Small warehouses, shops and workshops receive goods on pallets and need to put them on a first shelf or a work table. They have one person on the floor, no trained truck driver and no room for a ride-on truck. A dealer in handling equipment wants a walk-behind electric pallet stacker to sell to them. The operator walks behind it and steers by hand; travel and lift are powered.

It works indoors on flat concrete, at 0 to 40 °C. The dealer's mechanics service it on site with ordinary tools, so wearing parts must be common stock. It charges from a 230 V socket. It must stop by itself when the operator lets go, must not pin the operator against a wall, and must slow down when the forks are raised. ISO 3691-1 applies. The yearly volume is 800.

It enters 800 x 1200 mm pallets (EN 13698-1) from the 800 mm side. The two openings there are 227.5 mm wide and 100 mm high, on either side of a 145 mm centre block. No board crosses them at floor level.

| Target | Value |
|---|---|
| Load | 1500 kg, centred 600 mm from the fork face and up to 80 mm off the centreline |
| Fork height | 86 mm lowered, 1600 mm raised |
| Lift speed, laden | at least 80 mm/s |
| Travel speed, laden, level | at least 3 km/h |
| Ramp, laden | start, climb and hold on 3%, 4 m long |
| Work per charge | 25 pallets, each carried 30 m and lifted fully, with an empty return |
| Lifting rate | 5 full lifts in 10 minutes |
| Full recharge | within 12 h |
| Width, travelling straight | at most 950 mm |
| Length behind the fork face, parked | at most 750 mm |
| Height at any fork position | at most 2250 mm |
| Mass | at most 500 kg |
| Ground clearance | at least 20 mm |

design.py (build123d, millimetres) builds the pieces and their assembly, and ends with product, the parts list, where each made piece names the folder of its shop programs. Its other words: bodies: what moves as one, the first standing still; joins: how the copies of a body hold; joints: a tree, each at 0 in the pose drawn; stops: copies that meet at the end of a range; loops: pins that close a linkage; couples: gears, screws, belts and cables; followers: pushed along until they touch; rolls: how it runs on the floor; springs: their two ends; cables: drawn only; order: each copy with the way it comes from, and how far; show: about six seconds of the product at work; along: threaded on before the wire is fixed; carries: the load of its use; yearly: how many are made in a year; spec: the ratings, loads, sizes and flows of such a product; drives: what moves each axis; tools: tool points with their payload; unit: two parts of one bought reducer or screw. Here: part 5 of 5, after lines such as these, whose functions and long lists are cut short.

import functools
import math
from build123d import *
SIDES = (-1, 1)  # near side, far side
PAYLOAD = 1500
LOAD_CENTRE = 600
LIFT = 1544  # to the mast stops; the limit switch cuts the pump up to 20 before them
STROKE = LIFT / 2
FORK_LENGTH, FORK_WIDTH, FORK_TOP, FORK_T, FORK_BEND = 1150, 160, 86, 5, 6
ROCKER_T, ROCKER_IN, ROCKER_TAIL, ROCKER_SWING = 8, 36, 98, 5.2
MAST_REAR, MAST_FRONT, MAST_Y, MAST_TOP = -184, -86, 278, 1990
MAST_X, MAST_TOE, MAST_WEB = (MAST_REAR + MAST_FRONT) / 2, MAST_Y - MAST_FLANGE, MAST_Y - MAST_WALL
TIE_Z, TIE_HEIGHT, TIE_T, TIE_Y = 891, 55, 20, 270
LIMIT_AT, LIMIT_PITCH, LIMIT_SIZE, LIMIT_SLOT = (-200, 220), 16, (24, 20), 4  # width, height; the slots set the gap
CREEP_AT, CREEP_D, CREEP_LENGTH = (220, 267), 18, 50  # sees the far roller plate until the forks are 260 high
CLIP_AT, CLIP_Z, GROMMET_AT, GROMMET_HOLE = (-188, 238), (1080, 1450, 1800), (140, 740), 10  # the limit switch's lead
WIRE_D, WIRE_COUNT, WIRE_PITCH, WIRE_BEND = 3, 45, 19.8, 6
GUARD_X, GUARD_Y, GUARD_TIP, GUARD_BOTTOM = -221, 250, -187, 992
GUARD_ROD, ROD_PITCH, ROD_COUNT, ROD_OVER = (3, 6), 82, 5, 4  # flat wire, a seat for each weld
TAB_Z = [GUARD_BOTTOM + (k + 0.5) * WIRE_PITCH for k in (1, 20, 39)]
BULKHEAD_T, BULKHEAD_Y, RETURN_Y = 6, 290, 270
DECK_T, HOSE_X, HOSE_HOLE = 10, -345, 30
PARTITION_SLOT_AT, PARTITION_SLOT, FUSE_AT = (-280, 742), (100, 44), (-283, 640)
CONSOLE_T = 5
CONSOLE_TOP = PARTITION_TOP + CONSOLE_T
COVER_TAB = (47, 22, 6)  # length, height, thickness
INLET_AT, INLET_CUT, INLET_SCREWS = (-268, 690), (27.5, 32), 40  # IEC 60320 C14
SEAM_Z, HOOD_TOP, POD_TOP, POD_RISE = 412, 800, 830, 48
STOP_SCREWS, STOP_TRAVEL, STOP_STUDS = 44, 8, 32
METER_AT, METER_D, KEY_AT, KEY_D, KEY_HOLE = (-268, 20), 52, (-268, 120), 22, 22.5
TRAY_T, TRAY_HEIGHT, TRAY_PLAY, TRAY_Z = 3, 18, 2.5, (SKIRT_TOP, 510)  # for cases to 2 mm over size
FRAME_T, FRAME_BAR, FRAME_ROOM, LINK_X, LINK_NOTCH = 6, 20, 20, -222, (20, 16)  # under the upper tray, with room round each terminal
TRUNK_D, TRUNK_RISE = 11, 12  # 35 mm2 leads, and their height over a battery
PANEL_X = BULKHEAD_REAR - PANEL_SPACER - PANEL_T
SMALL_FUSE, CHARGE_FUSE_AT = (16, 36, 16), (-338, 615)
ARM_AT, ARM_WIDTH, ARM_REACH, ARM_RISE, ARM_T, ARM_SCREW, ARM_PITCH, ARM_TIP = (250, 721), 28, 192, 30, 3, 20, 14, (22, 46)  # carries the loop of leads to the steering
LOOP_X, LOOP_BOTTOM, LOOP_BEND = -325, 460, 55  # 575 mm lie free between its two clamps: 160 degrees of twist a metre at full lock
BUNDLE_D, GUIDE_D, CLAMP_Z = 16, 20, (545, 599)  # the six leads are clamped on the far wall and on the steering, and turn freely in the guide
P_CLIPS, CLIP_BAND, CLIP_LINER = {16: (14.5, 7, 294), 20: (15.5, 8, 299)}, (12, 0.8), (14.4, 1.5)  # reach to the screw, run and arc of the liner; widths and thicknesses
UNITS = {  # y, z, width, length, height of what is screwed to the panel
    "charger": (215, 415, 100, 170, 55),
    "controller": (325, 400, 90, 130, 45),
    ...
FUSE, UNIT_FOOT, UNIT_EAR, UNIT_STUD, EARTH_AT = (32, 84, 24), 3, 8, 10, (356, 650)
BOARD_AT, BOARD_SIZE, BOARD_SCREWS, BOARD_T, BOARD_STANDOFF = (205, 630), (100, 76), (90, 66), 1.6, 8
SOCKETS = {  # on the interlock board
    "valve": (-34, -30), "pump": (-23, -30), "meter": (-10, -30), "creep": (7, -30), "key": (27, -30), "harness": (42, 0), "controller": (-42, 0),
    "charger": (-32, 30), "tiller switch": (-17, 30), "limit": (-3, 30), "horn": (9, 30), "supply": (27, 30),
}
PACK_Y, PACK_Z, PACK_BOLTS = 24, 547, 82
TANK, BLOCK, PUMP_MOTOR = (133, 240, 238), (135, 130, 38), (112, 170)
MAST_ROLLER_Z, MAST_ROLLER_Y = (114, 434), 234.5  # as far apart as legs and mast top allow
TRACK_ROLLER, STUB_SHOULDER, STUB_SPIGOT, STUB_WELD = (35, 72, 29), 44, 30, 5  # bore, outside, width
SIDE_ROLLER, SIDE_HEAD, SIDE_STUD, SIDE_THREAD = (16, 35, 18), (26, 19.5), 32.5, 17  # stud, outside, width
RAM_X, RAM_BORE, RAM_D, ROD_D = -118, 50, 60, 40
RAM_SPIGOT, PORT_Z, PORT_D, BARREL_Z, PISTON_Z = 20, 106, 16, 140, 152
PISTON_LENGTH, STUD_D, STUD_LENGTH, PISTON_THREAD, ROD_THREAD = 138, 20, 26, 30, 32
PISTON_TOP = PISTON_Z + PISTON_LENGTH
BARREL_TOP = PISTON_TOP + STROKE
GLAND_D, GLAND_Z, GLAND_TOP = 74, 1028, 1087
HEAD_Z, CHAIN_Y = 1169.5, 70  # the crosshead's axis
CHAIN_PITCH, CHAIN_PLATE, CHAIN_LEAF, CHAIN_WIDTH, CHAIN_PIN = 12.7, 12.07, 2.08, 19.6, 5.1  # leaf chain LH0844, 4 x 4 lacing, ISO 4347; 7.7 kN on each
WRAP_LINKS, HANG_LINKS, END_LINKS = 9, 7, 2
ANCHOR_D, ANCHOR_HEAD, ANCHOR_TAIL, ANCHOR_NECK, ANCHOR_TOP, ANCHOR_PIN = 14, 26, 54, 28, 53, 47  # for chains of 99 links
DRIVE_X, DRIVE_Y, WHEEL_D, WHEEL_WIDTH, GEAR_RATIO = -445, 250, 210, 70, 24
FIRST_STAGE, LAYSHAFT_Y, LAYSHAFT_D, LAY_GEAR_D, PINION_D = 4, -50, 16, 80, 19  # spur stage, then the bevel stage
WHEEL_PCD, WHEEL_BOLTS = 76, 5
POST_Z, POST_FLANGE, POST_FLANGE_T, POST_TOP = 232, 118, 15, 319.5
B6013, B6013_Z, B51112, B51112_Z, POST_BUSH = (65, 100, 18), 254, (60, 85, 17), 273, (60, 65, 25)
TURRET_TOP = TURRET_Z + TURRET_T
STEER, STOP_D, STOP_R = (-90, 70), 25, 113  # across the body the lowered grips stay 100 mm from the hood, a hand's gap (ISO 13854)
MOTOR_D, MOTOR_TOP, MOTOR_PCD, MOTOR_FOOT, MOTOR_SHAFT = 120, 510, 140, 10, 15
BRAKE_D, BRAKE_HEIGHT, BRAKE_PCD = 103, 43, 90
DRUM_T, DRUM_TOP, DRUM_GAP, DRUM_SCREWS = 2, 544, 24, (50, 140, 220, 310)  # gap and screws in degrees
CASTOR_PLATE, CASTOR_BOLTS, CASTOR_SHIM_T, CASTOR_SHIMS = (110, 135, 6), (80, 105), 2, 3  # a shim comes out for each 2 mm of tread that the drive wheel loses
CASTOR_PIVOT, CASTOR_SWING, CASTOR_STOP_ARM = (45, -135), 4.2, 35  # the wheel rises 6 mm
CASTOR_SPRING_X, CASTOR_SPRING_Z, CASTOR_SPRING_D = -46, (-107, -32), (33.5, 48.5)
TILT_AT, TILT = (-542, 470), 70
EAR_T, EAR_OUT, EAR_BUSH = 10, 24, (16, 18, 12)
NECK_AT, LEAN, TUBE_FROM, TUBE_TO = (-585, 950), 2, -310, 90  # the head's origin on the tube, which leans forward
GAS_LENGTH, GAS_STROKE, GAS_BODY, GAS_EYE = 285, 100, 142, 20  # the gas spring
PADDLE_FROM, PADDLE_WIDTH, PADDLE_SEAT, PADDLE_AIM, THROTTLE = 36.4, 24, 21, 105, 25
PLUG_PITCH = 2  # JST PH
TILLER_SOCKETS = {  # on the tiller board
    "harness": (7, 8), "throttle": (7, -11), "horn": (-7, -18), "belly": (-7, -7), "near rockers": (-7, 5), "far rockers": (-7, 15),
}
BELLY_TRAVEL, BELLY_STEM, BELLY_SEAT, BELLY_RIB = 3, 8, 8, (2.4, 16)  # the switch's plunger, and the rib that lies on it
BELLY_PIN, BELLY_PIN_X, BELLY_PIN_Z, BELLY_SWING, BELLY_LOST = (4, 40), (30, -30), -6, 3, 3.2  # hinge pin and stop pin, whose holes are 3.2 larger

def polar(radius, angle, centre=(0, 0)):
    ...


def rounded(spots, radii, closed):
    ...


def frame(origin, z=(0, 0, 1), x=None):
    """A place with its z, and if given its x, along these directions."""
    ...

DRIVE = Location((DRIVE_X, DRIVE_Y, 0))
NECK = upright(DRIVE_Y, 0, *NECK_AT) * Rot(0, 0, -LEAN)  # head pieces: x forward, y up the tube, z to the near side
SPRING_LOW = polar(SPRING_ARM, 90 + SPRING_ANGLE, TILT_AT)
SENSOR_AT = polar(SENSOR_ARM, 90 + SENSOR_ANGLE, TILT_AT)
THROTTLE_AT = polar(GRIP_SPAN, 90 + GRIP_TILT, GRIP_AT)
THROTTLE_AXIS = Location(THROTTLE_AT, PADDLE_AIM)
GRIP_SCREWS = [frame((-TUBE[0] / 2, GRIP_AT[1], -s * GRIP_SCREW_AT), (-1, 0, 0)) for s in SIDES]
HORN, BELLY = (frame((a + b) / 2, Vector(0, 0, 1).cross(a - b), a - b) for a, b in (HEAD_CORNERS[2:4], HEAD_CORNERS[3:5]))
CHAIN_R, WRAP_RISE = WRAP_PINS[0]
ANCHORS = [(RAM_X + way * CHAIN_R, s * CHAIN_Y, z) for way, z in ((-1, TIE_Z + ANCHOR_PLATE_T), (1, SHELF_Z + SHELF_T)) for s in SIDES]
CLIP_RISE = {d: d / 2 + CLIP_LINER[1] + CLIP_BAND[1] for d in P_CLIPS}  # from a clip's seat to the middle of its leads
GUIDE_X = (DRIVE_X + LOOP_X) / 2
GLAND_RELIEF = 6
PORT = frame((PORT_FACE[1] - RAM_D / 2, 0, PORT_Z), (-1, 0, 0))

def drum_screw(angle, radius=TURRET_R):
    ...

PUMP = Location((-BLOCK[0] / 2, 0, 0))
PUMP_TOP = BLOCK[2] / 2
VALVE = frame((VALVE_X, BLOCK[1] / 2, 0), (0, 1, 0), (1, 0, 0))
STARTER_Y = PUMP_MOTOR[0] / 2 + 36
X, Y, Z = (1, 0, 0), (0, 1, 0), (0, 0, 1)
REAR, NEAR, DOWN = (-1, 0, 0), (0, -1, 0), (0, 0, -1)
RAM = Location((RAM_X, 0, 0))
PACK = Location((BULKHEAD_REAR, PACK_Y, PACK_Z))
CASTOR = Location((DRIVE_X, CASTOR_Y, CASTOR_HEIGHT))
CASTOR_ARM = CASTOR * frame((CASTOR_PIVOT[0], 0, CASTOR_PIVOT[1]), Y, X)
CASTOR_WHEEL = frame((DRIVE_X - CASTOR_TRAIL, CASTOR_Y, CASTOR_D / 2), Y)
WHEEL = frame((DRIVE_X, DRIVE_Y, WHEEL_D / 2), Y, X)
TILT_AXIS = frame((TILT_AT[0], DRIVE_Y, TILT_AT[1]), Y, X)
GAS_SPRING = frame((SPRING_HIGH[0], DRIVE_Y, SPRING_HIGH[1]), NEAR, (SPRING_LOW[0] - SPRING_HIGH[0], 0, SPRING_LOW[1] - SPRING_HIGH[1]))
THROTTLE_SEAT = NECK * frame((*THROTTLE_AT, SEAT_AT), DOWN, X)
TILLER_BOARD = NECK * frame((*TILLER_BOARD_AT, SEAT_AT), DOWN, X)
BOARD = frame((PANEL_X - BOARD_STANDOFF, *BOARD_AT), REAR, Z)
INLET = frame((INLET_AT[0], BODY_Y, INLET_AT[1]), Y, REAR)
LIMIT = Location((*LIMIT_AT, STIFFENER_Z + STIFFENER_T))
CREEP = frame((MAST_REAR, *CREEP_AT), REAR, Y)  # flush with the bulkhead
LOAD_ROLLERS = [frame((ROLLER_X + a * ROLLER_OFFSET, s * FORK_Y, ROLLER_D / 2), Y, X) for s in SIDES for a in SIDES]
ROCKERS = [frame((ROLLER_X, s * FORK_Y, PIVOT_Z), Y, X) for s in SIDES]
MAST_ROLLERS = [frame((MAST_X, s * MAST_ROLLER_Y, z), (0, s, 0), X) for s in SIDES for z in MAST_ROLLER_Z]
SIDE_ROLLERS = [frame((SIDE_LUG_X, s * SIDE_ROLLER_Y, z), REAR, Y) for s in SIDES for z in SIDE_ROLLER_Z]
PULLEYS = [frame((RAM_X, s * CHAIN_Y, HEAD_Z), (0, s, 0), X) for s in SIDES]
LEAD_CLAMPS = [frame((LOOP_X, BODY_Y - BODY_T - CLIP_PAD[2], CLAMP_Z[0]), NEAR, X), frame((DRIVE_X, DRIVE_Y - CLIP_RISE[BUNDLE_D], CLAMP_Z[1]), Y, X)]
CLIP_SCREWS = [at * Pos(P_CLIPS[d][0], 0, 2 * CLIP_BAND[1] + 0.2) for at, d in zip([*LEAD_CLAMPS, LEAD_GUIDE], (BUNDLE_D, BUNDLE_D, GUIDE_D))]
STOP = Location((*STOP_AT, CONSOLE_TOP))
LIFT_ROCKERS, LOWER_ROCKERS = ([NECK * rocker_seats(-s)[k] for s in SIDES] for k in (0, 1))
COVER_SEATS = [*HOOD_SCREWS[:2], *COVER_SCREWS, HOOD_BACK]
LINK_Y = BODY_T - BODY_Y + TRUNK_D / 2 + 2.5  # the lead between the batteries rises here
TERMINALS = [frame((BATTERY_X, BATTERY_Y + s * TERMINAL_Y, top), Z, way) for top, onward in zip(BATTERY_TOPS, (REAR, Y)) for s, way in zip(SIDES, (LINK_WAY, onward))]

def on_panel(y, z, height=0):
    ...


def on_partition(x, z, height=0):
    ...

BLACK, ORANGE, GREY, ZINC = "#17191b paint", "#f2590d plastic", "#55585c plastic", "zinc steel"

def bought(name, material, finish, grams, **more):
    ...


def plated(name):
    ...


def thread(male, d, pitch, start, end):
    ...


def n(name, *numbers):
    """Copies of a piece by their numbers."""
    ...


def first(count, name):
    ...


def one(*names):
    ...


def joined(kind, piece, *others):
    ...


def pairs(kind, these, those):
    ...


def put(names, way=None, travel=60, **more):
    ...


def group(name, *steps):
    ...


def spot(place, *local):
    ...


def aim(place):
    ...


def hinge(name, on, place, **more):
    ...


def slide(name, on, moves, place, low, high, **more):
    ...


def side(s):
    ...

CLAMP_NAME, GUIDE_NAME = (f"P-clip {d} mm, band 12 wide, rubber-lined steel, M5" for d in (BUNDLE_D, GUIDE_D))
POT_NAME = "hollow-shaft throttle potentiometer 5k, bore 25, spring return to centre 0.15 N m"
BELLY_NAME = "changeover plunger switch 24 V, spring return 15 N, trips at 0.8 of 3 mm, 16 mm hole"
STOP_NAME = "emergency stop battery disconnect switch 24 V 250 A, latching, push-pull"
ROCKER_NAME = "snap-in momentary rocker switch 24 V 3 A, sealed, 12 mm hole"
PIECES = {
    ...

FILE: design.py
    "Board standoff": bought("hexagon standoff M3 x 8, male and female", "brass", "brass", 2, threads=[thread(True, 3, 0.5, (0, 0, 0), (0, 0, -6)), thread(False, 3, 0.5, (0, 0, BOARD_STANDOFF), (0, 0, BOARD_STANDOFF - 6))]),
    "Throttle sensor body": bought(POT_NAME, "PBT", "black plastic", 24),
    "Throttle sensor rotor": bought(POT_NAME, "PBT", "white plastic", 7),
    "Belly switch body": bought(BELLY_NAME, "PBT", "black plastic", 14),
    "Belly switch plunger": bought(BELLY_NAME, "stainless steel", "stainless steel", 9),
    "Horn button body": bought("sealed push button 24 V, 16 x 20 cut-out", "PBT", "black plastic", 12),
    "Horn button cap": bought("sealed push button 24 V, 16 x 20 cut-out", "PBT", "#f58220 plastic", 7),
    "Rocker switch body": bought(ROCKER_NAME, "PBT", "black plastic", 4),
    "Lift rocker": bought(ROCKER_NAME, "PBT", "#f58220 plastic", 2),
    "Lower rocker": bought(ROCKER_NAME, "PBT", GREY, 1),
    "Battery": bought("sealed lead-acid battery 12 V 70 Ah", "lead-acid in ABS", "#3a3d42 plastic", 23000),
    "Charger": bought("on-board battery charger 230 V to 24 V 10 A, with drive inhibit", "aluminium", "aluminium", 1400),
    "Traction controller": bought("MOSFET motor controller 24 V 110 A, with field weakening, brake and contactor outputs, creep input and two-channel emergency reverse", "aluminium", "#2a4d8f plastic", 600),
    "Main contactor": bought("DC contactor 24 V 125 A", "PBT", "black plastic", 350),
    "Main fuse": bought("fuse 250 A in holder", "PBT", "#8a1c1c plastic", 110),
    "Traction fuse": bought("fuse 80 A in holder", "PBT", "black plastic", 35),
    "Tray pad": bought("self-adhesive EPDM foam strip 120 x 10, 4 thick, pressed to 2.5", "foam", "black rubber", 0.8),
    "Terminal boot": bought("insulating battery terminal boot for M8 stud, 35 mm2 lead", "rubber", "black rubber", 6),
    "Charge fuse": bought("blade fuse 15 A in holder", "PBT", "black plastic", 18),
    "Control fuse": bought("blade fuse 7.5 A in holder", "PBT", "black plastic", 18),
    "Lead clamp": bought(CLAMP_NAME, "steel", ZINC, 6.7, flexible=True),
    "Lead clamp liner": bought(CLAMP_NAME, "rubber", "black rubber", 1.7, flexible=True),
    "Lead guide": bought(GUIDE_NAME, "steel", ZINC, 7.8, flexible=True),
    "Lead guide liner": bought(GUIDE_NAME, "rubber", "black rubber", 2.1, flexible=True),
    "Hose grommet": bought("rubber grommet 20 x 30 for 10 mm plate", "rubber", "black rubber", 7),
    "Edge trim": bought("rubber edge trim for 5 mm plate", "rubber", "black rubber", 6),
    "Horn": bought("horn 24 V 1 A", "steel", "black paint", 130),
    "Mains inlet": bought("IEC appliance inlet C14, 10 A, with fuse, screwed, 6.3 mm tabs", "PA6", "black plastic", 18),
    "Inlet screw": plated("ISO10642 M3x8 with thread lock"),
    "Emergency stop body": bought(STOP_NAME, "PBT", "black plastic", 260, threads=[thread(False, 5, 0.8, (0, s * STOP_SCREWS / 2, -CONSOLE_T), (0, s * STOP_SCREWS / 2, -CONSOLE_T - 8)) for s in SIDES]),
    "Emergency stop plunger": bought(STOP_NAME, "steel", "blackened steel", 80, threads=[thread(True, 8, 1.25, (0, 0, 20), (0, 0, 32))]),
    "Emergency stop button": bought("red mushroom knob 60 mm, M8", "ABS", "#d11a2a plastic", 55, threads=[thread(False, 8, 1.25, (0, 0, 20), (0, 0, 34))]),
    "Cable clip": bought("self-adhesive cable clip 4 mm", "PA6", "black plastic", 1),
    "Grommet": bought("rubber grommet 6 x 10 for 6 mm plate", "rubber", "black rubber", 1),
    "Key switch": bought("key switch 24 V 10 A, 22 mm hole", "zinc", "chrome", 70, threads=[thread(True, KEY_D, 1, (0, 0, 0), (0, 0, -14))]),
    "Key switch nut": bought("panel nut M22x1", "brass", "brass", 6, threads=[thread(False, KEY_D, 1, (0, 0, 0), (0, 0, 4))]),
    "Meter ring nut": bought("ring nut M52x1.5", "PA6", "black plastic", 6, threads=[thread(False, METER_D, 1.5, (0, 0, 0), (0, 0, 6))]),
    "Cover sleeve": bought("compression limiter sleeve 6.2 x 7.9 x 4", "steel", ZINC, 0.6),
    "Earth lock washer": bought("serrated lock washer DIN 6798 A 4.3", "spring steel", ZINC, 0.1),
    "Earth lug": bought("crimp ring terminal M4, 1.5 mm2", "copper", "tin", 0.6),
    "Battery meter": bought("battery meter 24 V, 52 mm hole", "ABS", "black plastic", 60, threads=[thread(True, METER_D, 1.5, (0, 0, 0), (0, 0, -16))]),
    "Lift limit switch": bought("inductive limit switch 24 V, slotted block, PNP normally closed, 8 mm range", "PBT", "black plastic", 40),
    "Creep switch": bought("diffuse photoelectric sensor M18x1, background suppressed beyond 50 mm, 24 V, PNP light-on", "brass", "chrome", 55, threads=[thread(True, CREEP_D, 1, (0, 0, 0), (0, 0, CREEP_LENGTH))]),
    "Creep switch nut": bought("panel nut M18x1", "brass", "chrome", 8, threads=[thread(False, CREEP_D, 1, (0, 0, 0), (0, 0, 4))]),
}
for name, threads in {  # threads cut on made pieces
    "Bulkhead": [thread(False, CREEP_D, 1, (*CREEP_AT, 0), (*CREEP_AT, BULKHEAD_T))],
    "Ram barrel": [thread(True, RAM_D, 1.5, (0, 0, BARREL_TOP), (0, 0, GLAND_Z))],
    "Ram gland": [thread(False, RAM_D, 1.5, (0, 0, GLAND_Z), (0, 0, BARREL_TOP - GLAND_RELIEF))],
    "Ram rod": [thread(True, STUD_D, 1.5, (0, 0, PISTON_TOP - STUD_LENGTH), (0, 0, PISTON_TOP - 4))],
    "Chain anchor": [thread(True, ANCHOR_D, 2, (0, 0, -ANCHOR_TAIL), (0, 0, ANCHOR_NECK - 5))],
    "Piston": [thread(False, STUD_D, 1.5, (0, 0, PISTON_LENGTH), (0, 0, PISTON_LENGTH - PISTON_THREAD))],
}.items():
    PIECES[name]["threads"] = threads

BODIES = {
    "frame": one("Bulkhead"),
    "carriage": [*one("Face plate", "Hoop", "Upper bar", "Lower bar", "Chain shelf"), *first(2, "Fork"), *first(2, "Fork tip"), *first(4, "Heel plate"), *first(4, "Heel filler"), *first(2, "Heel bridge"), *first(2, "Roller plate"), *first(4, "Stub axle"), *first(4, "Mast roller inner ring"),
                 *first(2, "Stop block"), *first(4, "Side lug"), *first(4, "Side roller stud"), *first(4, "Side roller nut"), *n("Anchor nut", 5, 6, 7, 8),
                 *(copy for name in ("Chain anchor", "Chain end", "Anchor pin", "Split pin", "Anchor washer", "Anchor lock nut", "Anchor split pin") for copy in n(name, 3, 4))],
    # the links that lie on each pulley ride with the ram
    "ram": [*one("Piston", "Piston seal", "Ram rod", "Crosshead", "Crosshead screw"), *first(2, "Guide ring"), *first(2, "Pulley bearing inner ring"), *first(2, "Crosshead circlip"), *first(2, "Chain bight")],
    **{f"pulley {k}": [f"Chain pulley-{k}", f"Pulley bearing outer ring-{k}", f"Pulley circlip-{k}", f"Pulley inner seal-{k}", f"Pulley outer seal-{k}"] for k in (1, 2)},
    **{f"mast roller {k}": [f"Mast roller-{k}"] for k in (1, 2, 3, 4)},
    **{f"side roller {k}": [f"Side roller-{k}"] for k in (1, 2, 3, 4)},
    **{f"rocker {k}": [*n("Rocker plate", 2 * k - 1, 2 * k), *n("Roller axle", 2 * k - 1, 2 * k), *n("Load roller bearing inner ring", *range(4 * k - 3, 4 * k + 1)), *n("Roller shim", *range(4 * k - 3, 4 * k + 1))] for k in (1, 2)},
    **{f"load roller {k}": [f"Load roller tyre-{k}", f"Load roller hub-{k}", *n("Load roller bearing outer ring", 2 * k - 1, 2 * k)] for k in (1, 2, 3, 4)},
    "castor swivel": one("Castor fork", "Castor spring"),
    "castor arm": one("Castor arm"),
    "castor wheel": one("Castor wheel"),
    "steering": [*one("Steering post", "Gearbox case", "Steering head", "Steering bearing inner ring", "Thrust bearing shaft washer", "Traction motor stator", "Brake body", "Steering drum", "Tiller switch", "Tiller switch nut", "Spring pin", "Ear block"),
                 "Post shim-1", "Post dowel-1", *first(10, "Post screw"), *first(2, "Tiller ear"), *first(4, "Cap screw M6"), *first(4, "Button screw M5"), *first(2, "Tiller bush"), *first(2, "Short spacer"), *first(2, "Spring pin circlip"),
                 *one("Brake screw", "Lead post"), *first(2, "Long brake screw"), "Lead clamp-2", "Lead clamp liner-2", "Clip screw-2"],
    "drive wheel": [*one("Drive wheel tyre", "Drive wheel rim", "Gearbox output"), *first(WHEEL_BOLTS, "Wheel bolt")],
    "layshaft": one("Gearbox layshaft"),
    "motor rotor": one("Traction motor rotor", "Gearbox input", "Brake disc"),
    "tiller": [*one("Tiller tube", "Grip sleeve", "Grip holder", "Grip pin", "Tiller pin", "Spring screw", "Lock nut", "Near head shell", "Far head shell", "Throttle sensor body", "Tiller board", "Belly switch body"), *n("Pin circlip", 5, 6), *first(2, "Clevis plate"),
               *first(2, "Long spacer"), *first(2, "Grip screw"), *first(4, "Shell screw"), *first(4, "Head screw"), *one("Near grip core", "Far grip core", "Near grip", "Far grip", "Horn button body", "Horn button cap"),
               *first(4, "Rocker switch body"), *first(2, "Lift rocker"), *first(2, "Lower rocker"), *first(2, "Belly pin")],
    "gas spring": one("Gas spring tube"),
    "gas spring rod": one("Gas spring rod"),
    "throttle": [*one("Throttle shaft", "Throttle sensor rotor"), *first(2, "Throttle paddle"), *first(2, "Paddle circlip")],
    "belly pad": one("Belly pad"),
    "belly plunger": one("Belly switch plunger"),
    "stop button": one("Emergency stop plunger", "Emergency stop button"),
}

JOINTS = [
    slide("ram", "frame", "ram", RAM * Pos(0, 0, PISTON_TOP), 0, STROKE),
    # the limit switch stops the pump about 15 mm before the stop blocks meet the mast stops
    slide("lift", "frame", "carriage", Pos(MAST_X, 0, sum(MAST_ROLLER_Z) / 2), 0, LIFT),
    *[hinge(f"pulley {k}", "ram", frame(at.position, Y)) for k, at in enumerate(PULLEYS, 1)],
    *[hinge(f"mast roller {k}", "carriage", frame(spot(at, 0, 0, TRACK_ROLLER[2] / 2), Y)) for k, at in enumerate(MAST_ROLLERS, 1)],
    *[hinge(f"side roller {k}", "carriage", at * Pos(0, 0, SIDE_HEAD[1] - SIDE_ROLLER[2] / 2)) for k, at in enumerate(SIDE_ROLLERS, 1)],
    # the floor sets a rocker's angle, and its tail in the leg ends the swing
    *[hinge(f"rocker {k}", "frame", at, range=[-ROCKER_SWING, ROCKER_SWING], holds_by="load") for k, at in enumerate(ROCKERS, 1)],
    *[hinge(f"load roller {k}", f"rocker {(k + 1) // 2}", at) for k, at in enumerate(LOAD_ROLLERS, 1)],
    hinge("castor swivel", "frame", CASTOR * Pos(0, 0, -18)),
    # the sprung castor gives way to the floor, so that the drive wheel keeps its load
    hinge("castor arm", "castor swivel", CASTOR_ARM, range=[0, CASTOR_SWING]),
    hinge("castor wheel", "castor arm", CASTOR_WHEEL),
    # steered by hand, through the tiller
    hinge("steering", "frame", DRIVE * Pos(0, 0, B51112_Z), range=list(STEER)),
    hinge("drive wheel", "steering", WHEEL),
    hinge("layshaft", "steering", DRIVE * Pos(0, LAYSHAFT_Y, POST_Z - 40)),
    hinge("motor rotor", "steering", DRIVE * Pos(0, 0, (TURRET_TOP + MOTOR_TOP) / 2)),
    # the gas spring holds no setting: it returns the tiller to upright, where the brake closes
    hinge("tiller", "steering", frame(TILT_AXIS.position, NEAR), range=[0, TILT], holds_by=one("Gas spring tube", "Gas spring rod")),
    hinge("gas spring", "tiller", GAS_SPRING, range=[-10, 10]),
    slide("gas spring rod", "gas spring", "gas spring rod", GAS_SPRING * Pos(GAS_BODY, 0) * Rot(0, 90, 0), -55, 0),
    # throttle and belly pad are returned by the springs in their units, and the stop button latches in its own
    hinge("throttle", "tiller", NECK * Pos(*THROTTLE_AT), range=[-THROTTLE, THROTTLE], holds_by=one("Throttle sensor body", "Throttle sensor rotor")),
    hinge("belly pad", "tiller", NECK * BELLY * frame((BELLY_PIN_X[0], 0, BELLY_PIN_Z), Y), range=[-BELLY_SWING, 0], holds_by=one("Belly switch body", "Belly switch plunger")),
    slide("belly plunger", "tiller", "belly plunger", NECK * BELLY, -BELLY_TRAVEL, 0, holds_by=one("Belly switch body", "Belly switch plunger")),
    slide("stop button", "frame", "stop button", STOP, -STOP_TRAVEL, 0, holds_by=one("Emergency stop body", "Emergency stop plunger")),
]

JOINS = [
    # chassis and mast: MAG fillet welds, stitched along the bulkhead; their beads are not drawn
    *joined("weld", "Bulkhead-1", *first(2, "Leg"), *first(2, "Upright"), *one("Base plate", "Body shell", "Deck", "Partition")),
    *joined("weld", "Base plate-1", *first(2, "Leg"), *first(2, "Upright"), *first(2, "Foot wall"), "Base rib-1"),
    *joined("weld", "Base rib-1", *first(2, "Leg")),
    *[join for gusset in first(2, "Leg gusset") for join in joined("weld", gusset, *one("Base plate", "Bulkhead"))],
    *pairs("weld", n("Leg", 1, 1, 2, 2), first(4, "Leg cheek")),
    *[join for piece in one("Tie bar", "Top band", "Top stiffener") for join in joined("weld", piece, *first(2, "Upright"))],
    ["Top stiffener-1", "Top band-1", "weld"],
    ["Anchor plate-1", "Tie bar-1", "weld"],
    *pairs("weld", first(6, "Guard tab"), n("Upright", 1, 1, 1, 2, 2, 2)),
    *joined("weld", "Body shell-1", "Deck-1", "Tray frame-1", "Clip pad-1", *n("Cover tab", 1, 2)),
    *joined("weld", "Deck-1", "Partition-1", *first(2, "Steering stop"), *n("Cover tab", 3, 4)),
    *joined("weld", "Partition-1", "Console-1", "Tray frame-1", "Cover tab-5"),
    # guard: resistance welds at the crossings
    *[join for wire in first(WIRE_COUNT, "Guard wire") for join in joined("weld", wire, *first(ROD_COUNT, "Guard rod"))],
    *[[f"Guard lug-{k + 1}", f"Guard wire-{round((TAB_Z[k % 3] - GUARD_BOTTOM) / WIRE_PITCH + s / 2) + 1}", "weld"] for k in range(6) for s in SIDES],
    # carriage
    *joined("weld", "Face plate-1", *first(4, "Heel plate"), *first(2, "Fork"), *first(2, "Roller plate"), *one("Chain shelf", "Hoop")),
    *joined("weld", "Lower bar-1", "Face plate-1", *n("Heel plate", 2, 3)),
    *pairs("weld", n("Fork", 1, 1, 2, 2), first(4, "Heel plate")),
    *[join for others in (first(4, "Heel plate"), n("Fork", 1, 1, 2, 2)) for join in pairs("weld", first(4, "Heel filler"), others)],
    *pairs("weld", first(2, "Fork"), first(2, "Fork tip")),
    *joined("weld", "Chain shelf-1", *first(2, "Roller plate"), *first(4, "Heel plate")),
    *[join for k in (1, 2) for join in joined("weld", f"Heel bridge-{k}", "Face plate-1", f"Roller plate-{k}", *n("Heel plate", 2 * k - 1, 2 * k))],
    *joined("weld", "Upper bar-1", *first(2, "Roller plate"), "Hoop-1"),
    *joined("weld", "Hoop-1", *first(2, "Roller plate"), *first(2, "Fork"), *n("Heel plate", 1, 4)),
    *[join for piece in ("Stub axle", "Side lug") for join in pairs("weld", first(4, piece), n("Roller plate", 1, 1, 2, 2))],
    *pairs("weld", first(2, "Stop block"), first(2, "Roller plate")),
    *pairs("press", first(4, "Stub axle"), first(4, "Mast roller inner ring")),
    # load rollers
    *[[f"Roller axle-{2 * k + a}", f"Rocker plate-{2 * k + b}", "press"] for k in (0, 1) for a in (1, 2) for b in (1, 2)],
    *[[f"Load roller hub-{(k + 1) // 2}", f"Load roller bearing outer ring-{k}", "press"] for k in range(1, 9)],
    # ram: the threads of gland and rod are set with anaerobic locker, which no join names
    ["Ram base-1", "Ram barrel-1", "weld"],  # MAG, root and cap, through the whole wall; proof-tested at 270 bar
    ["Piston-1", "Piston seal-1", "press"],  # stretched into its groove
    ["Power pack tank-1", "Power pack block-1", "press"],  # pushed over the O-ring of the block's spigot, and held by the band
    ["Tank clamp-1", "Power pack tank-1", "clamp"],
    *joined("glue", "Upright-2", *first(3, "Cable clip")),  # by their adhesive pads
    *pairs("glue", n("Battery tray", 1, 1, 1, 1, 2, 2, 2, 2), first(8, "Tray pad")),
    *joined("press", "Ram gland-1", *one("Gland bush", "Rod wiper")),
    *joined("press", "Crosshead-1", *first(2, "Pulley bearing inner ring")),
    *[join for piece in ("Pulley bearing outer ring", "Pulley inner seal", "Pulley outer seal") for join in pairs("press", first(2, "Chain pulley"), first(2, piece))],
    *pairs("press", n("Battery", 1, 1, 2, 2), first(4, "Terminal boot")),
    # drive and steering
    *joined("press", "Steering housing-1", *one("Steering bush", "Steering bearing outer ring")),
    *[join for piece in one("Steering head", "Ear block") for join in joined("weld", piece, *first(2, "Tiller ear"))],
    ["Steering head-1", "Ear block-1", "weld"],
    ["Steering post-1", "Post dowel-1", "press"],
    *pairs("press", first(2, "Tiller ear"), first(2, "Tiller bush")),
    # tiller
    *joined("weld", "Tiller tube-1", *first(2, "Clevis plate"), *one("Grip sleeve", "Grip holder")),
    ["Grip holder-1", "Grip pin-1", "press"],
    *pairs("overmould", one("Near grip", "Far grip"), one("Near grip core", "Far grip core")),
    *joined("snap", "Near head shell-1", *n("Rocker switch body", 1, 3)),
    *joined("snap", "Far head shell-1", *n("Rocker switch body", 2, 4)),
]

UP_TUBE = aim(NECK * Rot(-90, 0, 0))


def rocker_steps(k):
    """One side's pair of load rollers between its plates."""
    steps = []
    for r in (2 * k - 1, 2 * k):
        bearing = lambda b: [f"Load roller bearing outer ring-{b}", f"Load roller bearing inner ring-{b}"]
        steps.append(group(f"roller {r}", put([f"Load roller hub-{r}", f"Load roller tyre-{r}"]), put(bearing(2 * r - 1), NEAR, 20), put(bearing(2 * r), Y, 20), put(f"Roller axle-{r}", Y, 100),
                           put(f"Roller shim-{2 * r - 1}", NEAR, 15), put(f"Roller shim-{2 * r}", Y, 15)))
    return [*steps, group(f"rocker {k}", put(f"Rocker plate-{2 * k - 1}"), put(f"@roller {2 * k - 1}", Y, 20), put(f"@roller {2 * k}", Y, 20), put(f"Rocker plate-{2 * k}", Y, 20))]


def shell_steps(k, shell):
    """A head shell with its buttons."""
    buttons = [([f"Rocker switch body-{k}", f"Lift rocker-{k}"], LIFT_ROCKERS), ([f"Rocker switch body-{k + 2}", f"Lower rocker-{k}"], LOWER_ROCKERS)]
    return [put(shell), *(put(names, aim(places[k - 1]), 25) for names, places in buttons)]


def anchor_steps(k):
    return [group(f"anchor {k}", put(f"Chain anchor-{k}"), put(f"Anchor nut-{2 * k - 1}", DOWN, 70), put(f"Chain end-{k}", Z, 25), put(f"Anchor pin-{k}", Y, 35), put(f"Split pin-{k}", X, 15)),
            put(f"@anchor {k}", Z, 60 if k < 3 else 360), *(put(name, DOWN, 45 if k < 3 else 200) for name in (f"Anchor washer-{k}", f"Anchor nut-{2 * k}", f"Anchor lock nut-{k}")),
            put(f"Anchor split pin-{k}", X, 30)]


def battery_steps(k):
    """The lower battery is wired and capped from above, before the upper tray goes in."""
    pair, over = (2 * k - 1, 2 * k), (COVER_TAB[1], TRAY_HEIGHT - TRAY_T + 1)[k - 1]
    return [group(f"tray {k}", put(f"Battery tray-{k}"), put(n("Tray pad", *range(4 * k - 3, 4 * k + 1)), Z, 15)), put(f"@tray {k}", path=[[0, 0, 25], [-220, 0, 0]]),
            put(n("Tray screw", *pair), Z, 12), put(f"Battery-{k}", path=[[0, 0, over], [-220, 0, 0]]), put(n("Terminal boot", *pair), Z, 16),
            put(f"Battery clamp-{k}", REAR, 200), put(n("Clamp screw", *pair), REAR, 220)]


ORDER = [
    # weld chassis, legs and mast
    put("Bulkhead-1"), put(first(2, "Leg"), X), put(first(4, "Leg cheek"), X), put("Base rib-1", Z), put("Base plate-1", Z),
    put("Foot wall-1", NEAR), put("Foot wall-2", Y), put(first(2, "Upright"), X, 120), put(first(2, "Leg gusset"), X, 120),
    put(first(6, "Guard tab"), REAR), put("Tie bar-1", REAR), put("Anchor plate-1", X), put("Top stiffener-1", REAR), put("Top band-1", REAR, 150),
    group("deck", put("Deck-1"), put([*first(2, "Steering stop"), *n("Cover tab", 3, 4)], Z)),
    put("Body shell-1", REAR), put("@deck", path=[[0, 0, 95], [-400, 0, 0]]), put("Partition-1", REAR, 400), put("Tray frame-1", REAR, 200), put("Console-1", Z),
    put("Cover tab-1", Y, 20), put("Cover tab-2", NEAR, 20), put("Cover tab-5", REAR, 20), put("Clip pad-1", NEAR, 20),
    # weld the carriage, then fit its rollers
    group("carriage", put("Face plate-1"), put(first(4, "Heel plate"), DOWN, 200), put(first(4, "Heel filler"), Z, 20), put(first(2, "Fork"), Z, 70), put(first(2, "Fork tip"), DOWN), put("Lower bar-1", DOWN),
          put(first(2, "Heel bridge"), REAR), put("Chain shelf-1", REAR, 100), put(first(2, "Roller plate"), REAR), put("Upper bar-1", X), put("Hoop-1", Z, 500),
          *[step for k, s in zip((1, 2), SIDES) for step in (*(put(n(name, 2 * k - 1, 2 * k), side(s), 30) for name in ("Stub axle", "Side lug")), put(f"Stop block-{k}", side(-s), 30))],
          *[step for k, s in zip((1, 2, 3, 4), (-1, -1, 1, 1)) for step in (
              put([f"Mast roller-{k}", f"Mast roller inner ring-{k}"], side(s), 35), put([f"Side roller-{k}", f"Side roller stud-{k}"], REAR, 40), put(f"Side roller nut-{k}", X, 15))],
          *anchor_steps(3), *anchor_steps(4)),
    # load rollers and castor
    *[step for k in (1, 2) for step in (*rocker_steps(k), put(f"@rocker {k}", X, 200), put(f"Rocker pin-{k}", side(SIDES[k - 1]), 135), put(f"Pin circlip-{2 * k - 1}", NEAR, 10), put(f"Pin circlip-{2 * k}", Y, 10))],
    *[put(shim, DOWN, 220) for shim in first(CASTOR_SHIMS, "Castor shim")[::-1]],
    put(one("Castor plate", "Castor fork", "Castor arm", "Castor spring", "Castor wheel"), DOWN, 220), put(first(4, "Castor bolt"), DOWN, 25),
    # power pack and electrical panel
    put("Rating plate-1", NEAR, 10), put(first(4, "Plate rivet"), NEAR, 10),
    put(one("Main fuse", "Charge fuse"), Y, 40), put(n("Cap screw M4", 15, 16, 17, 18), Y, 12), put("Grommet-1", X, 15), put("Hose grommet-1", Z, 15), put("Edge trim-1", Y, 10),
    put("Creep switch-1", REAR, 15), put("Creep switch nut-1", REAR, 50),
    group("panel", put("Electrical panel-1"), put([*one("Charger", "Traction controller", "Main contactor", "Horn", "Control fuse", "Traction fuse"), *first(4, "Board standoff")], REAR, 20),
          put(first(12, "Cap screw M4"), REAR, 12), *[put(piece, REAR, 12) for piece in one("Earth lock washer", "Earth lug", "Earth stud")], put("Interlock board-1", REAR, 20), put(first(4, "Board screw"), REAR, 10)),
    put(first(4, "Panel spacer"), REAR, 20), put("@panel", path=[[-10, 0, 0], [0, -12, 0], [0, 0, 60], [-300, 0, 0]]), put(n("Cap screw M6", 5, 6, 7, 8), REAR, 25),
    put("Mains inlet-1", Y, 40), put(first(2, "Inlet screw"), Y, 12),
    group("power pack", put("Power pack block-1"), put("Lowering valve-1", Y, 30), put("Pump motor-1", Z, 20), put(n("Cap screw M6", 9, 10, 11, 12), Z, 25),
          group("tank", put("Power pack tank-1"), put("Tank clamp-1", Z, 20)), put("@tank", DOWN, 210)),
    put("@power pack", path=[[-15, 0, 0], [0, 0, 50], [-400, 0, 0]]), put(first(2, "Hexagon bolt M10"), X, 30),
    # drive and steering
    group("post", put("Steering post-1"), put("Post dowel-1", Z, 15)),
    group("drive", put(one("Gearbox case", "Gearbox input", "Gearbox layshaft", "Gearbox output")), put(one("Drive wheel rim", "Drive wheel tyre"), Y, 100), put(first(WHEEL_BOLTS, "Wheel bolt"), Y, 40),
          put("@post", Z, 20), put(first(5, "Post screw"), Z, 35)),
    group("housing", put("Steering housing-1"), put("Steering bush-1", Z, 30), put("Grease nipple-1", NEAR, 10), put(one("Thrust bearing shaft washer", "Thrust bearing housing washer"), DOWN, 50),
          put("Post shim-1", DOWN, 35), put(one("Steering bearing inner ring", "Steering bearing outer ring"), DOWN, 35)),
    put("@housing", Z, 100), put(n("Hexagon bolt M10", *range(3, 9)), Z, 30), put("@drive", DOWN, 320),
    group("steering head", put("Steering head-1"), put("Ear block-1", Z), put(first(2, "Tiller ear"), Z, 120), put("Tiller bush-1", NEAR, 15), put("Tiller bush-2", Y, 15), put("Tiller switch-1", Y, 25),
          put("Tiller switch nut-1", path=[[0, -14, 0], [40, 0, 0]])),
    put("@steering head", Z, 30), put(n("Post screw", *range(6, 11)), Z, 35),
    put(one("Traction motor stator", "Traction motor rotor"), Z, 300), put(first(4, "Cap screw M6"), Z, 25),
    put(one("Brake body", "Brake disc"), Z, 30), put("Lead post-1", Z, 20), put(["Brake screw-1", *first(2, "Long brake screw")], Z, 60),
    put("Steering drum-1", Z, 250), *[put(f"Button screw M5-{k}", aim(drum_screw(angle)), 11) for k, angle in enumerate(DRUM_SCREWS, 1)],
    put("Cable arm-1", REAR, 20), put(n("Cap screw M4", 13, 14), REAR, 12),
    *[step for k, clip in enumerate((["Lead clamp-1", "Lead clamp liner-1"], ["Lead clamp-2", "Lead clamp liner-2"], one("Lead guide", "Lead guide liner")))
      for step in (put(clip, aim(CLIP_SCREWS[k]), 20), put(f"Clip screw-{k + 1}", aim(CLIP_SCREWS[k]), 25))],
    # carriage, ram and chains
    put("@carriage", Z, MAST_TOP), *[put(names, path=[[0, 0, -80], [-80, 0, 0]]) for names in (first(2, "Mast stop"), first(4, "Mast stop screw"))],
    group("gland", put("Ram gland-1"), put("Gland bush-1", Z, 30), put("Rod wiper-1", Z, 10)),
    group("piston", put("Piston-1"), put("Piston seal-1", DOWN, 20), put("Guide ring-1", DOWN, 40), put("Guide ring-2", Z, 25), put("Ram rod-1", Z, 30)),
    group("ram", put("Ram barrel-1"), put("Ram base-1", DOWN, 15), put("@piston", Z, 945), put("@gland", Z, 150)),
    put("@ram", Z, 1930), put("U-bolt-1", X, 110), put(n("Lock nut", 2, 3), REAR, 15), put("Burst valve-1", REAR, 85),
    *[group(f"pulley {k}", put(f"Chain pulley-{k}"), put([f"Pulley bearing outer ring-{k}", f"Pulley bearing inner ring-{k}"], side(s), 30), put(f"Pulley circlip-{k}", side(s), 12), put(f"Pulley inner seal-{k}", side(-s), 10)) for k, s in zip((1, 2), SIDES)],
    group("crosshead", put("Crosshead-1"), *[step for k, s in zip((1, 2), SIDES) for step in (put(f"@pulley {k}", side(s), 40), put(f"Crosshead circlip-{k}", side(s), 12), put(f"Pulley outer seal-{k}", side(s), 10))]),
    put("@crosshead", Z, 30), put("Crosshead screw-1", Z, 65),
    *anchor_steps(1), *anchor_steps(2), put(first(2, "Chain bight"), Z, 145),
    put("Lift limit switch-1", Z, 30), put(first(2, "Limit switch screw"), Z, 30), put(first(3, "Cable clip"), REAR, 20),
    # batteries, covers and guard
    put(one("Emergency stop body", "Emergency stop plunger"), path=[[0, 0, -45], [-320, 0, 0]]), put(n("Button screw M5", 5, 6), Z, 15),
    *battery_steps(1), *battery_steps(2),
    put("Lower cover-1", REAR, 260),
    group("hood", put("Hood-1"), put(one("Key switch", "Battery meter"), Z, 50), put(one("Key switch nut", "Meter ring nut"), DOWN, 45)),
    put("@hood", path=[[0, 0, 75], [-400, 0, 0]]), put("Emergency stop button-1", Z, 20),
    *[step for k, at in enumerate(COVER_SEATS, 1) for step in (put(f"Cover sleeve-{k}", aim(at), 8), put(f"Cover screw-{k}", aim(at), 14))],
    group("guard", put("Guard rod-3"), put(first(WIRE_COUNT, "Guard wire"), REAR, 40), put(n("Guard rod", 1, 2, 4, 5), X, 40), put(n("Guard lug", 1, 2, 3), Y, 10), put(n("Guard lug", 4, 5, 6), NEAR, 10)),
    put("@guard", REAR, 60), put(n("Guard screw", 1, 2, 3), NEAR, 12), put(n("Guard screw", 4, 5, 6), Y, 12),
    # tiller
    group("near shell", *shell_steps(1, "Near head shell-1"), put(one("Throttle sensor body", "Throttle sensor rotor"), Y, 30), put("Tiller board-1", Y, 30), put(first(4, "Head screw"), Y, 15)),
    group("far shell", *shell_steps(2, "Far head shell-1")),
    *[group(f"grip {k}", put(f"{hand} grip core-1"), put(f"{hand} grip-1", in_place="poured")) for k, hand in ((1, "Near"), (2, "Far"))],
    group("gas spring", put(one("Gas spring tube", "Gas spring rod")), put("Long spacer-1", Y, 20), put("Long spacer-2", NEAR, 20)),
    group("tiller", put("Tiller tube-1"), put("Grip sleeve-1", Y, 55), put("Grip holder-1", UP_TUBE, 30), put("Clevis plate-1", NEAR, 20), put("Clevis plate-2", Y, 20),
          put("Throttle shaft-1", aim(NECK * THROTTLE_AXIS * Rot(0, 90, 0)), 25), put("Grip pin-1", Y, 95), put("@near shell", NEAR, 65),
          put(one("Belly switch body", "Belly switch plunger"), Y, 20), put(one("Horn button body", "Horn button cap"), Y, 40), put("Belly pad-1", aim(NECK * BELLY), 30), put(first(2, "Belly pin"), Y, 55),
          put("@far shell", Y, 65), put(first(4, "Shell screw"), Y, 50), put("Throttle paddle-1", NEAR, 45), put("Throttle paddle-2", Y, 45), put("Paddle circlip-1", NEAR, 10), put("Paddle circlip-2", Y, 10),
          put("@grip 1", NEAR, 130), put("@grip 2", Y, 130), put(first(2, "Grip screw"), aim(NECK * GRIP_SCREWS[0]), 60),
          put("@gas spring", [-v for v in UP_TUBE], 330), put("Spring screw-1", NEAR, 65), put("Lock nut-1", Y, 15)),
    put("@tiller", REAR, 150), put("Tiller pin-1", Y, 75), put("Pin circlip-5", NEAR, 10), put("Pin circlip-6", Y, 10), put(first(2, "Short spacer"), REAR, 40), put("Spring pin-1", Y, 75),
    put("Spring pin circlip-1", NEAR, 10), put("Spring pin circlip-2", Y, 10),
]


# ---------------------------------------------------------------- cables, hose and chain runs

RED_LEAD, BLACK_LEAD, GREY_LEAD, EARTH_LEAD = "#b3201c plastic", "black rubber", "#6f7378 plastic", "#7fae2a plastic"


def lead(diameter, finish, *legs, radius=None):
    """Each leg is a body and the corners of a run that is fast to it; between two legs the cable hangs free. A fourth number is a corner's own radius."""
    through, radius = [], radius or 3.4 * diameter
    for body, *corners in legs:
        spots, radii = [Vector(*tuple(p)[:3]) for p in corners], [(*p, radius)[3] for p in corners]
        edges = rounded(spots, [0, *radii[1:-1], 0], False)
        for edge, share in [(edges[0], 0), *((edge, 1) for edge in edges)]:
            through.append([body, [round(v, 2) for v in edge @ share], [round(v, 4) for v in edge % share]])
    return {"d": diameter, "finish": finish, "through": through}


def fixed(diameter, finish, *corners, radius=None):
    return lead(diameter, finish, ("frame", *corners), radius=radius)


def stud(name, up, out=0):
    """The tip of a terminal stud of a unit on the panel."""
    y, z, width, length, height = UNITS[name]
    return (PANEL_X - height - UNIT_STUD, y + out * width / 4, z + up * length / 4)


def plug(name, across_it):
    """Where a lead enters the upper end of a unit on the panel."""
    y, z, _, length, height = UNITS[name]
    return (PANEL_X - height / 2 - 8, y + across_it, z + length / 2)


def socket(name):
    return tuple(spot(BOARD, *SOCKETS[name], BOARD_T))


def moved(point, x=None, y=None, z=None):
    return tuple(old if new is None else new for old, new in zip(point, (x, y, z)))


def out_to(point, lane):
    """A terminal, and the corner behind it in a lane."""
    return point, moved(point, x=lane)


def up_from(point, rise):
    return point, moved(point, z=point[2] + rise)


def power_cables():
    low_plus, low_minus, high_minus, high_plus = (tuple(spot(at, 0, 0, TRUNK_RISE)) for at in TERMINALS)
    top, lug = CONSOLE_TOP - 32, spot(on_panel(*EARTH_AT, 0.5), 16, 0, 2.2)
    fuse_out, fuse_in = (tuple(spot(on_partition(*FUSE_AT), s * FUSE[1] / 4, 0, FUSE[2] + 7)) for s in SIDES)
    charge_in, charge_out = (tuple(spot(on_partition(*CHARGE_FUSE_AT), s * SMALL_FUSE[1] / 4, 0, SMALL_FUSE[2] + UNIT_STUD)) for s in SIDES)
    earth = tuple(spot(INLET, 0, 10, -32))
    stop_in, stop_out = (tuple(spot(STOP, s * STOP_STUDS / 2, 42, -32)) for s in SIDES)
    starter_in, pump_minus = (tuple(spot(PACK * PUMP, *p)) for p in ((-16, STARTER_Y, PUMP_TOP + 98), (-PUMP_MOTOR[0] / 2 - 16, 0, PUMP_TOP + 112)))
    return [
        fixed(TRUNK_D, RED_LEAD, low_plus, moved(low_plus, LINK_X, LINK_Y), moved(high_minus, LINK_X, LINK_Y), high_minus),
        fixed(TRUNK_D, RED_LEAD, high_plus, moved(high_plus, y=fuse_in[1]), fuse_in),
        fixed(TRUNK_D, RED_LEAD, fuse_out, moved(fuse_out, x=-323), (-323, -56, top - 2), stop_in),
        fixed(TRUNK_D, RED_LEAD, stop_out, moved(stop_out, y=40), moved(starter_in, z=top), starter_in),
        fixed(TRUNK_D, BLACK_LEAD, *out_to(low_minus, -382), (-382, -45, low_minus[2]), (-368, -45, 600), *out_to(pump_minus, -368)[::-1]),
        fixed(7, RED_LEAD, *out_to(moved(starter_in, z=starter_in[2] - 6), -305), *out_to(stud("traction fuse", 1), -305)[::-1]),
        fixed(7, RED_LEAD, *out_to(stud("traction fuse", -1), -305), *out_to(stud("contactor", 1), -305)[::-1]),
        fixed(7, RED_LEAD, *out_to(stud("contactor", -1), -297), *out_to(stud("controller", 1, 1), -297)[::-1]),
        fixed(7, BLACK_LEAD, moved(pump_minus, x=pump_minus[0] + 5), (pump_minus[0] + 5, 166, pump_minus[2]), (-300, 166, stud("controller", -1)[2]), *out_to(stud("controller", -1, -1), -300)[::-1]),
        fixed(4, RED_LEAD, *out_to(stud("charger", 1, -1), charge_in[0]), moved(charge_in, y=150), charge_in),
        fixed(4, RED_LEAD, charge_out, moved(charge_out, y=-45), moved(fuse_out, y=-45), fuse_out),
        fixed(4, BLACK_LEAD, *out_to(stud("charger", -1, -1), -288), *out_to(stud("controller", -1, -1), -288)[::-1]),
        fixed(7, GREY_LEAD, tuple(spot(INLET, 0, 0, -32)), (INLET_AT[0], 252, INLET_AT[1]), *up_from(plug("charger", 37), 60)[::-1]),
        fixed(3, EARTH_LEAD, earth, moved(earth, y=EARTH_AT[0] - 6), moved(lug, z=earth[2]), lug),
    ]


def control_leads():
    coil, starter = tuple(spot(PACK * VALVE, 0, 0, 25)), tuple(spot(PACK * PUMP, 0, STARTER_Y + 28, PUMP_TOP + 51))
    meter, key = (*METER_AT, POD_TOP - 36), (*KEY_AT, POD_TOP - 44)
    limit = tuple(spot(LIMIT, 0, -LIMIT_SIZE[0] / 2, LIMIT_SIZE[1] / 2))
    up_mast = [(-208, TIE_Z - 20), (-208, TIE_Z + TIE_HEIGHT + 15), (CLIP_AT[0], 1000), (CLIP_AT[0], CLIP_Z[-1] + 25), (-200, 1895)]  # behind the tie bar, clear of the carriage
    contactor = moved(plug("contactor", 18), z=UNITS["contactor"][1] - UNITS["contactor"][3] / 2)
    return [
        fixed(3, RED_LEAD, *out_to(stud("traction fuse", 1), -246), *out_to(stud("control fuse", -1), -246)[::-1]),
        fixed(3, RED_LEAD, *out_to(stud("control fuse", 1), -252), *out_to(socket("supply"), -252)[::-1]),
        fixed(3, BLACK_LEAD, *out_to(tuple(spot(BOARD, SOCKETS["supply"][0] + 4, SOCKETS["supply"][1], BOARD_T)), -280), *out_to(stud("controller", -1, -1), -280)[::-1]),
        fixed(4, GREY_LEAD, *out_to(socket("valve"), -250), (coil[0], 160, 588), moved(coil, z=588), moved(coil, z=coil[2] + 16)),
        fixed(4, GREY_LEAD, *out_to(socket("pump"), starter[0]), starter),
        fixed(4, GREY_LEAD, *out_to(socket("meter"), -252), (-252, 150, 772), moved(meter, z=772), meter),
        fixed(4, GREY_LEAD, *out_to(socket("key"), -240), (-240, 170, 766), moved(key, z=766), key),
        fixed(4, GREY_LEAD, *out_to(socket("horn"), -262), *out_to(stud("horn", -1), -262)[::-1]),
        fixed(4, GREY_LEAD, *out_to(socket("charger"), -242), *up_from(plug("charger", -30), 40)[::-1]),
        fixed(6, GREY_LEAD, *out_to(socket("controller"), -282), (-282, 290, 520), *up_from(plug("controller", -35), 40)[::-1]),
        fixed(4, GREY_LEAD, *up_from(plug("controller", 35), 25), moved(contactor, z=contactor[2] - 20), contactor),
        fixed(4, BLACK_LEAD, *out_to(socket("creep"), -276), *out_to(tuple(spot(CREEP, 0, 0, CREEP_LENGTH)), -276)[::-1]),
        fixed(4, BLACK_LEAD, *out_to(socket("limit"), -246), (-246, *GROMMET_AT), (-166, *GROMMET_AT), (-166, GROMMET_AT[0], 830), *((x, CLIP_AT[1], z) for x, z in up_mast),
              (-200, 160, 1910), (-178, 160, 1945), (-178, 160, limit[2]), moved(limit, y=185), limit),
    ]


def steering_leads():
    """From the clamp on the far wall they hang in a slack loop, arch through the guide and come down the steering axis into the clamp on the lead post."""
    wall, crown, over = spot(LEAD_CLAMPS[0], 0, 0, CLIP_RISE[BUNDLE_D])[1], ARM_AT[1] - CLIP_RISE[GUIDE_D], CLAMP_Z[0] + 36

    def by_loop(diameter, finish, place, before, level, after, *legs, radius=None):
        """Place is the lead's own in the bundle; it comes from its terminal, and leaves the steering axis at this level."""
        dx, dy = place
        x, y, near, far = DRIVE_X + dx, DRIVE_Y + dy, LOOP_X - dx, wall - dy
        loop = [(near, far, before[-1][2]), *((near, v, LOOP_BOTTOM + dy, LOOP_BEND) for v in (far, y)), (near, y, crown - dx, LOOP_BEND), (GUIDE_X - 5, y, crown - dx)]
        return lead(diameter, finish, ("frame", *before, *loop), ("steering", (x, y, CLAMP_Z[1] + CLIP_LINER[0] / 2), (x, y, level), *after), *legs, radius=radius)

    red, black, harness = (polar(4.3, angle) for angle in (60, -60, 180))
    box, pivot, gap, level = DRIVE_X + MOTOR_D / 2 + 11, TILT_AT, DRIVE_Y - 10, MOTOR_TOP + BRAKE_HEIGHT + 15
    head = lambda u, v, lateral=15: tuple(spot(NECK, u, v, lateral))
    board = spot(TILLER_BOARD, *TILLER_SOCKETS["harness"], BOARD_T)
    return [
        *[by_loop(7, finish, place, [*out_to(terminal, -285), (-278, wall - place[1], 500), (-278, wall - place[1], over + 64)], level, [(box, DRIVE_Y + place[1], level), (box, DRIVE_Y + place[1], MOTOR_TOP - 10)])
          for finish, terminal, place in ((RED_LEAD, stud("controller", 1, -1), red), (BLACK_LEAD, stud("controller", -1, 1), black))],
        by_loop(4, GREY_LEAD, polar(6, 0), [*up_from(plug("controller", 10), 24), (-268, 355, 505), (-268, 355, over + 72)], level + 9, up_from((box, DRIVE_Y - 14, MOTOR_TOP - 10), level + 19 - MOTOR_TOP)[::-1]),
        by_loop(4, GREY_LEAD, polar(6, 120), [*up_from(plug("controller", -15), 24), (-264, 360, 505), (-264, 360, over + 12)], level + 10, up_from((DRIVE_X, DRIVE_Y + 34, MOTOR_TOP + BRAKE_HEIGHT), 25)[::-1]),
        by_loop(3, GREY_LEAD, polar(5.8, 240), out_to(socket("tiller switch"), -292), level - 6,
                [(SENSOR_AT[0] + 12, gap, level - 6), (SENSOR_AT[0] + 12, gap, SENSOR_AT[1] + 30), (SENSOR_AT[0], gap, SENSOR_AT[1]), (SENSOR_AT[0], DRIVE_Y + EAR_OUT - 22, SENSOR_AT[1])]),
        by_loop(7, BLACK_LEAD, harness, [*out_to(socket("harness"), -294), (-294, 340, over - 3)], level + 2,
                [(pivot[0] + 22, gap, level + 2), (pivot[0] + 22, gap, pivot[1] - 22), (pivot[0] - 22, gap, pivot[1] - 22), (pivot[0] - 22, gap, pivot[1] + 2)],
                ("tiller", head(11, TUBE_FROM - 30), head(11, -160), head(11, -60, -13), head(11, 124, -13), moved(board, y=DRIVE_Y + 13), board), radius=21.5),
    ]


def head_leads():
    def from_board(name, pins, *corners):
        """One core from each of these pins, counted from the middle of the socket."""
        (x, y), cores = TILLER_SOCKETS[name], []
        for k, (pin, finish) in enumerate(zip(pins, (RED_LEAD, BLACK_LEAD, GREY_LEAD))):
            start, aside = spot(TILLER_BOARD, x, y + pin * PLUG_PITCH, BOARD_T), Vector(1.1, 0, 1.1) * (k - (len(pins) - 1) / 2)
            cores.append(lead(1.4, finish, ("tiller", start, moved(start, y=DRIVE_Y - 10), *(Vector(p) + aside for p in corners)), radius=6))
        return cores

    rockers = [(f"{hand} rockers", (-1, pin), seats[k], s) for pin, seats in enumerate((LIFT_ROCKERS, LOWER_ROCKERS)) for k, (hand, s) in enumerate((("near", 1), ("far", -1)))]
    return [
        *from_board("throttle", (-1.5, -0.5, 0.5), spot(THROTTLE_SEAT, -10, 38, 12), spot(THROTTLE_SEAT, -6, 22, 9)),
        *from_board("horn", (-0.5, 0.5), spot(NECK * HORN, 0, -10, -34), spot(NECK * HORN, 0, -7, -14)),
        *from_board("belly", (-2, -1, 0), spot(NECK * BELLY, -21, 0, -42), spot(NECK * BELLY, -8, 0, -22)),
        *[core for name, pins, seat, s in rockers for core in from_board(name, pins, spot(NECK, -32, 92, 0), spot(NECK, -32, 88, s * 36), spot(seat, 0, 0, -27), spot(seat, 0, 0, -16))],
    ]


def chain_runs():
    """The straight runs of both lift chains, which change their length as the ram rises"""
    link_top, hang = ANCHOR_PIN + END_LINKS * CHAIN_PITCH, HEAD_Z + WRAP_RISE - HANG_LINKS * CHAIN_PITCH
    return [{"d": 11, "finish": "blackened steel", "through": [[body, [round(x, 2), y + s * 3, z + link_top], list(Z)], ["ram", [round(x, 2), y + s * 3, round(hang, 2)], list(Z)]]}
            for (x, y, z), body in zip(ANCHORS, ("frame", "frame", "carriage", "carriage")) for s in SIDES]


def hose():
    return fixed(16, BLACK_LEAD, (HOSE_X, 0, PACK_Z - 45), (HOSE_X, 0, PORT_Z), spot(RAM * PORT, 0, 0, 70), radius=115)


def hoist(share):
    """The ram at this share of its stroke, with the pulleys and rollers that it turns."""
    pulley, roller, side_roller = (round(math.degrees(share * way / radius)) for way, radius in ((STROKE, CHAIN_R), (LIFT, TRACK_ROLLER[1] / 2), (LIFT, SIDE_ROLLER[1] / 2)))
    return {"ram": share * STROKE, **{f"pulley {k}": -pulley for k in (1, 2)}, **{f"mast roller {k}": roller * (-1) ** (k + 1) for k in (1, 2, 3, 4)},
            **{f"side roller {k}": side_roller * s for k, s in zip((1, 2, 3, 4), (-1, -1, 1, 1))}}


product = {
    "name": "Electric pallet stacker 1500 kg, 1600 mm",
    "yearly": 800,
    "pieces": PIECES,

    "bodies": BODIES,
    "joins": JOINS,
    "joints": JOINTS,
    "loops": [{"between": ["gas spring rod", "steering"], "at": [SPRING_LOW[0], DRIVE_Y, SPRING_LOW[1]], "axis": list(Y)}],
    "stops": [
        {"joint": "ram", "at": 0, "between": one("Piston", "Ram base")},
        {"joint": "ram", "at": STROKE, "between": one("Piston", "Ram gland")},
        {"joint": "lift", "at": LIFT, "between": one("Stop block", "Mast stop")},
        *[{"joint": "steering", "at": lock, "between": ["Steering head-1", f"Steering stop-{k}"]} for k, lock in enumerate(STEER, 1)],
        *[{"joint": "castor arm", "at": at, "between": one("Castor arm", "Castor fork")} for at in (0, CASTOR_SWING)],
        {"joint": "belly pad", "at": 0, "between": ["Belly pad-1", "Belly pin-2"]},
        *[{"joint": "tiller", "at": at, "between": one("Clevis plate", "Spring pin")} for at in (0, TILT)],
    ],
    "followers": [{"joint": "belly plunger", "between": one("Belly switch plunger", "Belly pad"), "toward": 1}],
    "springs": [{"copy": "Castor spring-1", "from": ["castor arm", spot(CASTOR, CASTOR_SPRING_X, 0, CASTOR_SPRING_Z[0])], "to": ["castor swivel", spot(CASTOR, CASTOR_SPRING_X, 0, CASTOR_SPRING_Z[1])]}],
    "couples": [
        {"follows": "lift", "drive": "ram", "ratio": 2, "cable": True},
        {"follows": "layshaft", "drive": "drive wheel", "ratio": -GEAR_RATIO / FIRST_STAGE, "between": one("Gearbox layshaft", "Gearbox output"), "unit": True},
        {"follows": "motor rotor", "drive": "layshaft", "ratio": -FIRST_STAGE, "between": one("Gearbox input", "Gearbox layshaft"), "unit": True},
    ],
    "drives": [
        # 50 mm bore at 165 bar working and 180 bar relief; 5.9 l/min laden lifts the forks 100 mm/s, 150 empty
        # the ram has no brake of its own: the shut check and lowering valves hold the load
        {"joint": "ram", "by": one("Ram barrel", "Piston"), "rated": 32400, "peak": 35300, "speed": 75, "brake": True},
        # at full field 3.4 N m at 40 A, and 9.3 N m for 10 s at the controller's 110 A; 24:1 at 90%: 1900 N, where a laden start on 5% takes 1620
        # 3.5 km/h laden at 2100 rpm; for 5 km/h empty, 3030 rpm, the controller weakens the field to 80%, which gives up to 3200
        {"joint": "drive wheel", "by": one("Traction motor stator", "Traction motor rotor"), "rated": 73, "peak": 200, "speed": 758, "brake": True},
    ],
    "tools": [{"on": "Fork-1", "at": [LOAD_CENTRE, 0, FORK_TOP], "payload_kg": PAYLOAD}],
    "carries": [{"on": first(2, "Fork"), "newtons": round(PAYLOAD * 9.81)}],
    "rolls": {"along": list(X), "wheels": [["drive wheel", "Drive wheel tyre-1"], ["castor wheel", "Castor wheel-1"], *[[f"load roller {k}", f"Load roller tyre-{k}"] for k in (1, 2, 3, 4)]], "driven_by": "drive wheel"},
    # Rails
    #   Battery, 24 V, 190 A in work and 272 A for 10 s (pump 153 on its relief + traction 114 + control 5): two 12 V 70 Ah batteries in series > main fuse 250 A > emergency stop 250 A > pump contactor; 35 mm2
    #   Traction, 24 V, 44 A rated, 114 A for 10 s: pump contactor's live stud > traction fuse 80 A, slow > main contactor 125 A > traction controller; 10 mm2
    #   Control, 24 V, 5 A: traction fuse's live stud > control fuse 7.5 A > interlock board (fuse, reverse diode) > key switch; 1 mm2
    #   Mains, 230 V, 1.5 A: fused inlet > charger, earthed on the panel; charge, 24 V, 10 A: charger > charge fuse 15 A > main fuse; 2.5 mm2
    # Loads and inputs
    #   Traction motor's armature, 40 A rated, 110 A peak: controller M1 and M2, two 10 mm2 leads through the slack loop; all six leads in it are torsion-rated, 180 degrees a metre
    #   Traction motor's field, 4 A: controller F1 and F2, a two-core lead through the slack loop
    #   Brake, 1 A, and main contactor coil: the controller's outputs, a two-core lead each
    #   Pump motor, 140 A: its start contactor, whose coil, 1 A, is fed through the lift rockers and returned through Q1 of the interlock board
    #   Lowering valve, 0.8 A: fed through the lower rockers and returned through Q2; horn, 1 A: Q3; a two-core lead each
    #   Each of the two hydraulic coils so has two breaks in series, and a shorted MOSFET moves nothing
    #   Throttle, belly switch, horn button and rockers: tiller board > ten-core harness > interlock board > controller
    #   The belly switch has a make and a break core; the controller reverses on the first, and stops the truck if both are dead or both live
    #   Creep switch: three-core lead > interlock board > controller, which allows full speed only while it is on, and 1 km/h otherwise
    #   Tiller switch: three-core lead > interlock board > controller; lift limit switch: three-core lead, between the lift rockers and the gate of Q1
    #   Battery meter: on the keyed rail; the charger's inhibit contact opens the controller's key input
    #   On each board, no plug fits the socket of another function
    #   The emergency stop opens every 24 V rail but the charger's: both motors stop, the brake closes and the lowering valve shuts
    "cables": [*chain_runs(), hose(), *power_cables(), *control_leads(), *steering_leads(), *head_leads()],
    "order": ORDER,
    "show": [
        {"move": {"tiller": 40}, "seconds": 0.7},
        {"move": {"drive wheel": 270, "throttle": 20}, "seconds": 1.2},
        {"move": {**hoist(1), "throttle": 0}, "seconds": 2},
        {"move": hoist(0.1), "seconds": 1.4},
        {"move": {"drive wheel": 0, "throttle": -20}, "seconds": 1},
        {"move": {"steering": 60, "throttle": 0}, "seconds": 0.6},
        {"move": {**hoist(0), "steering": 0, "tiller": 0}, "seconds": 0.8},
    ],
    "spec": {
        "grams": 425000, "size": [None, None, MAST_TOP], "volts": 24, "watts": 2950,
        "loads": [{"in": "Ram barrel-1", "bar": 180}],
        "flows": [{"of": "oil", "bar": 180, "in": spot(RAM * PORT, 0, 0, 66), "out": spot(RAM, 0, 0, PISTON_Z - 3), "bore": 5}],
    },
}
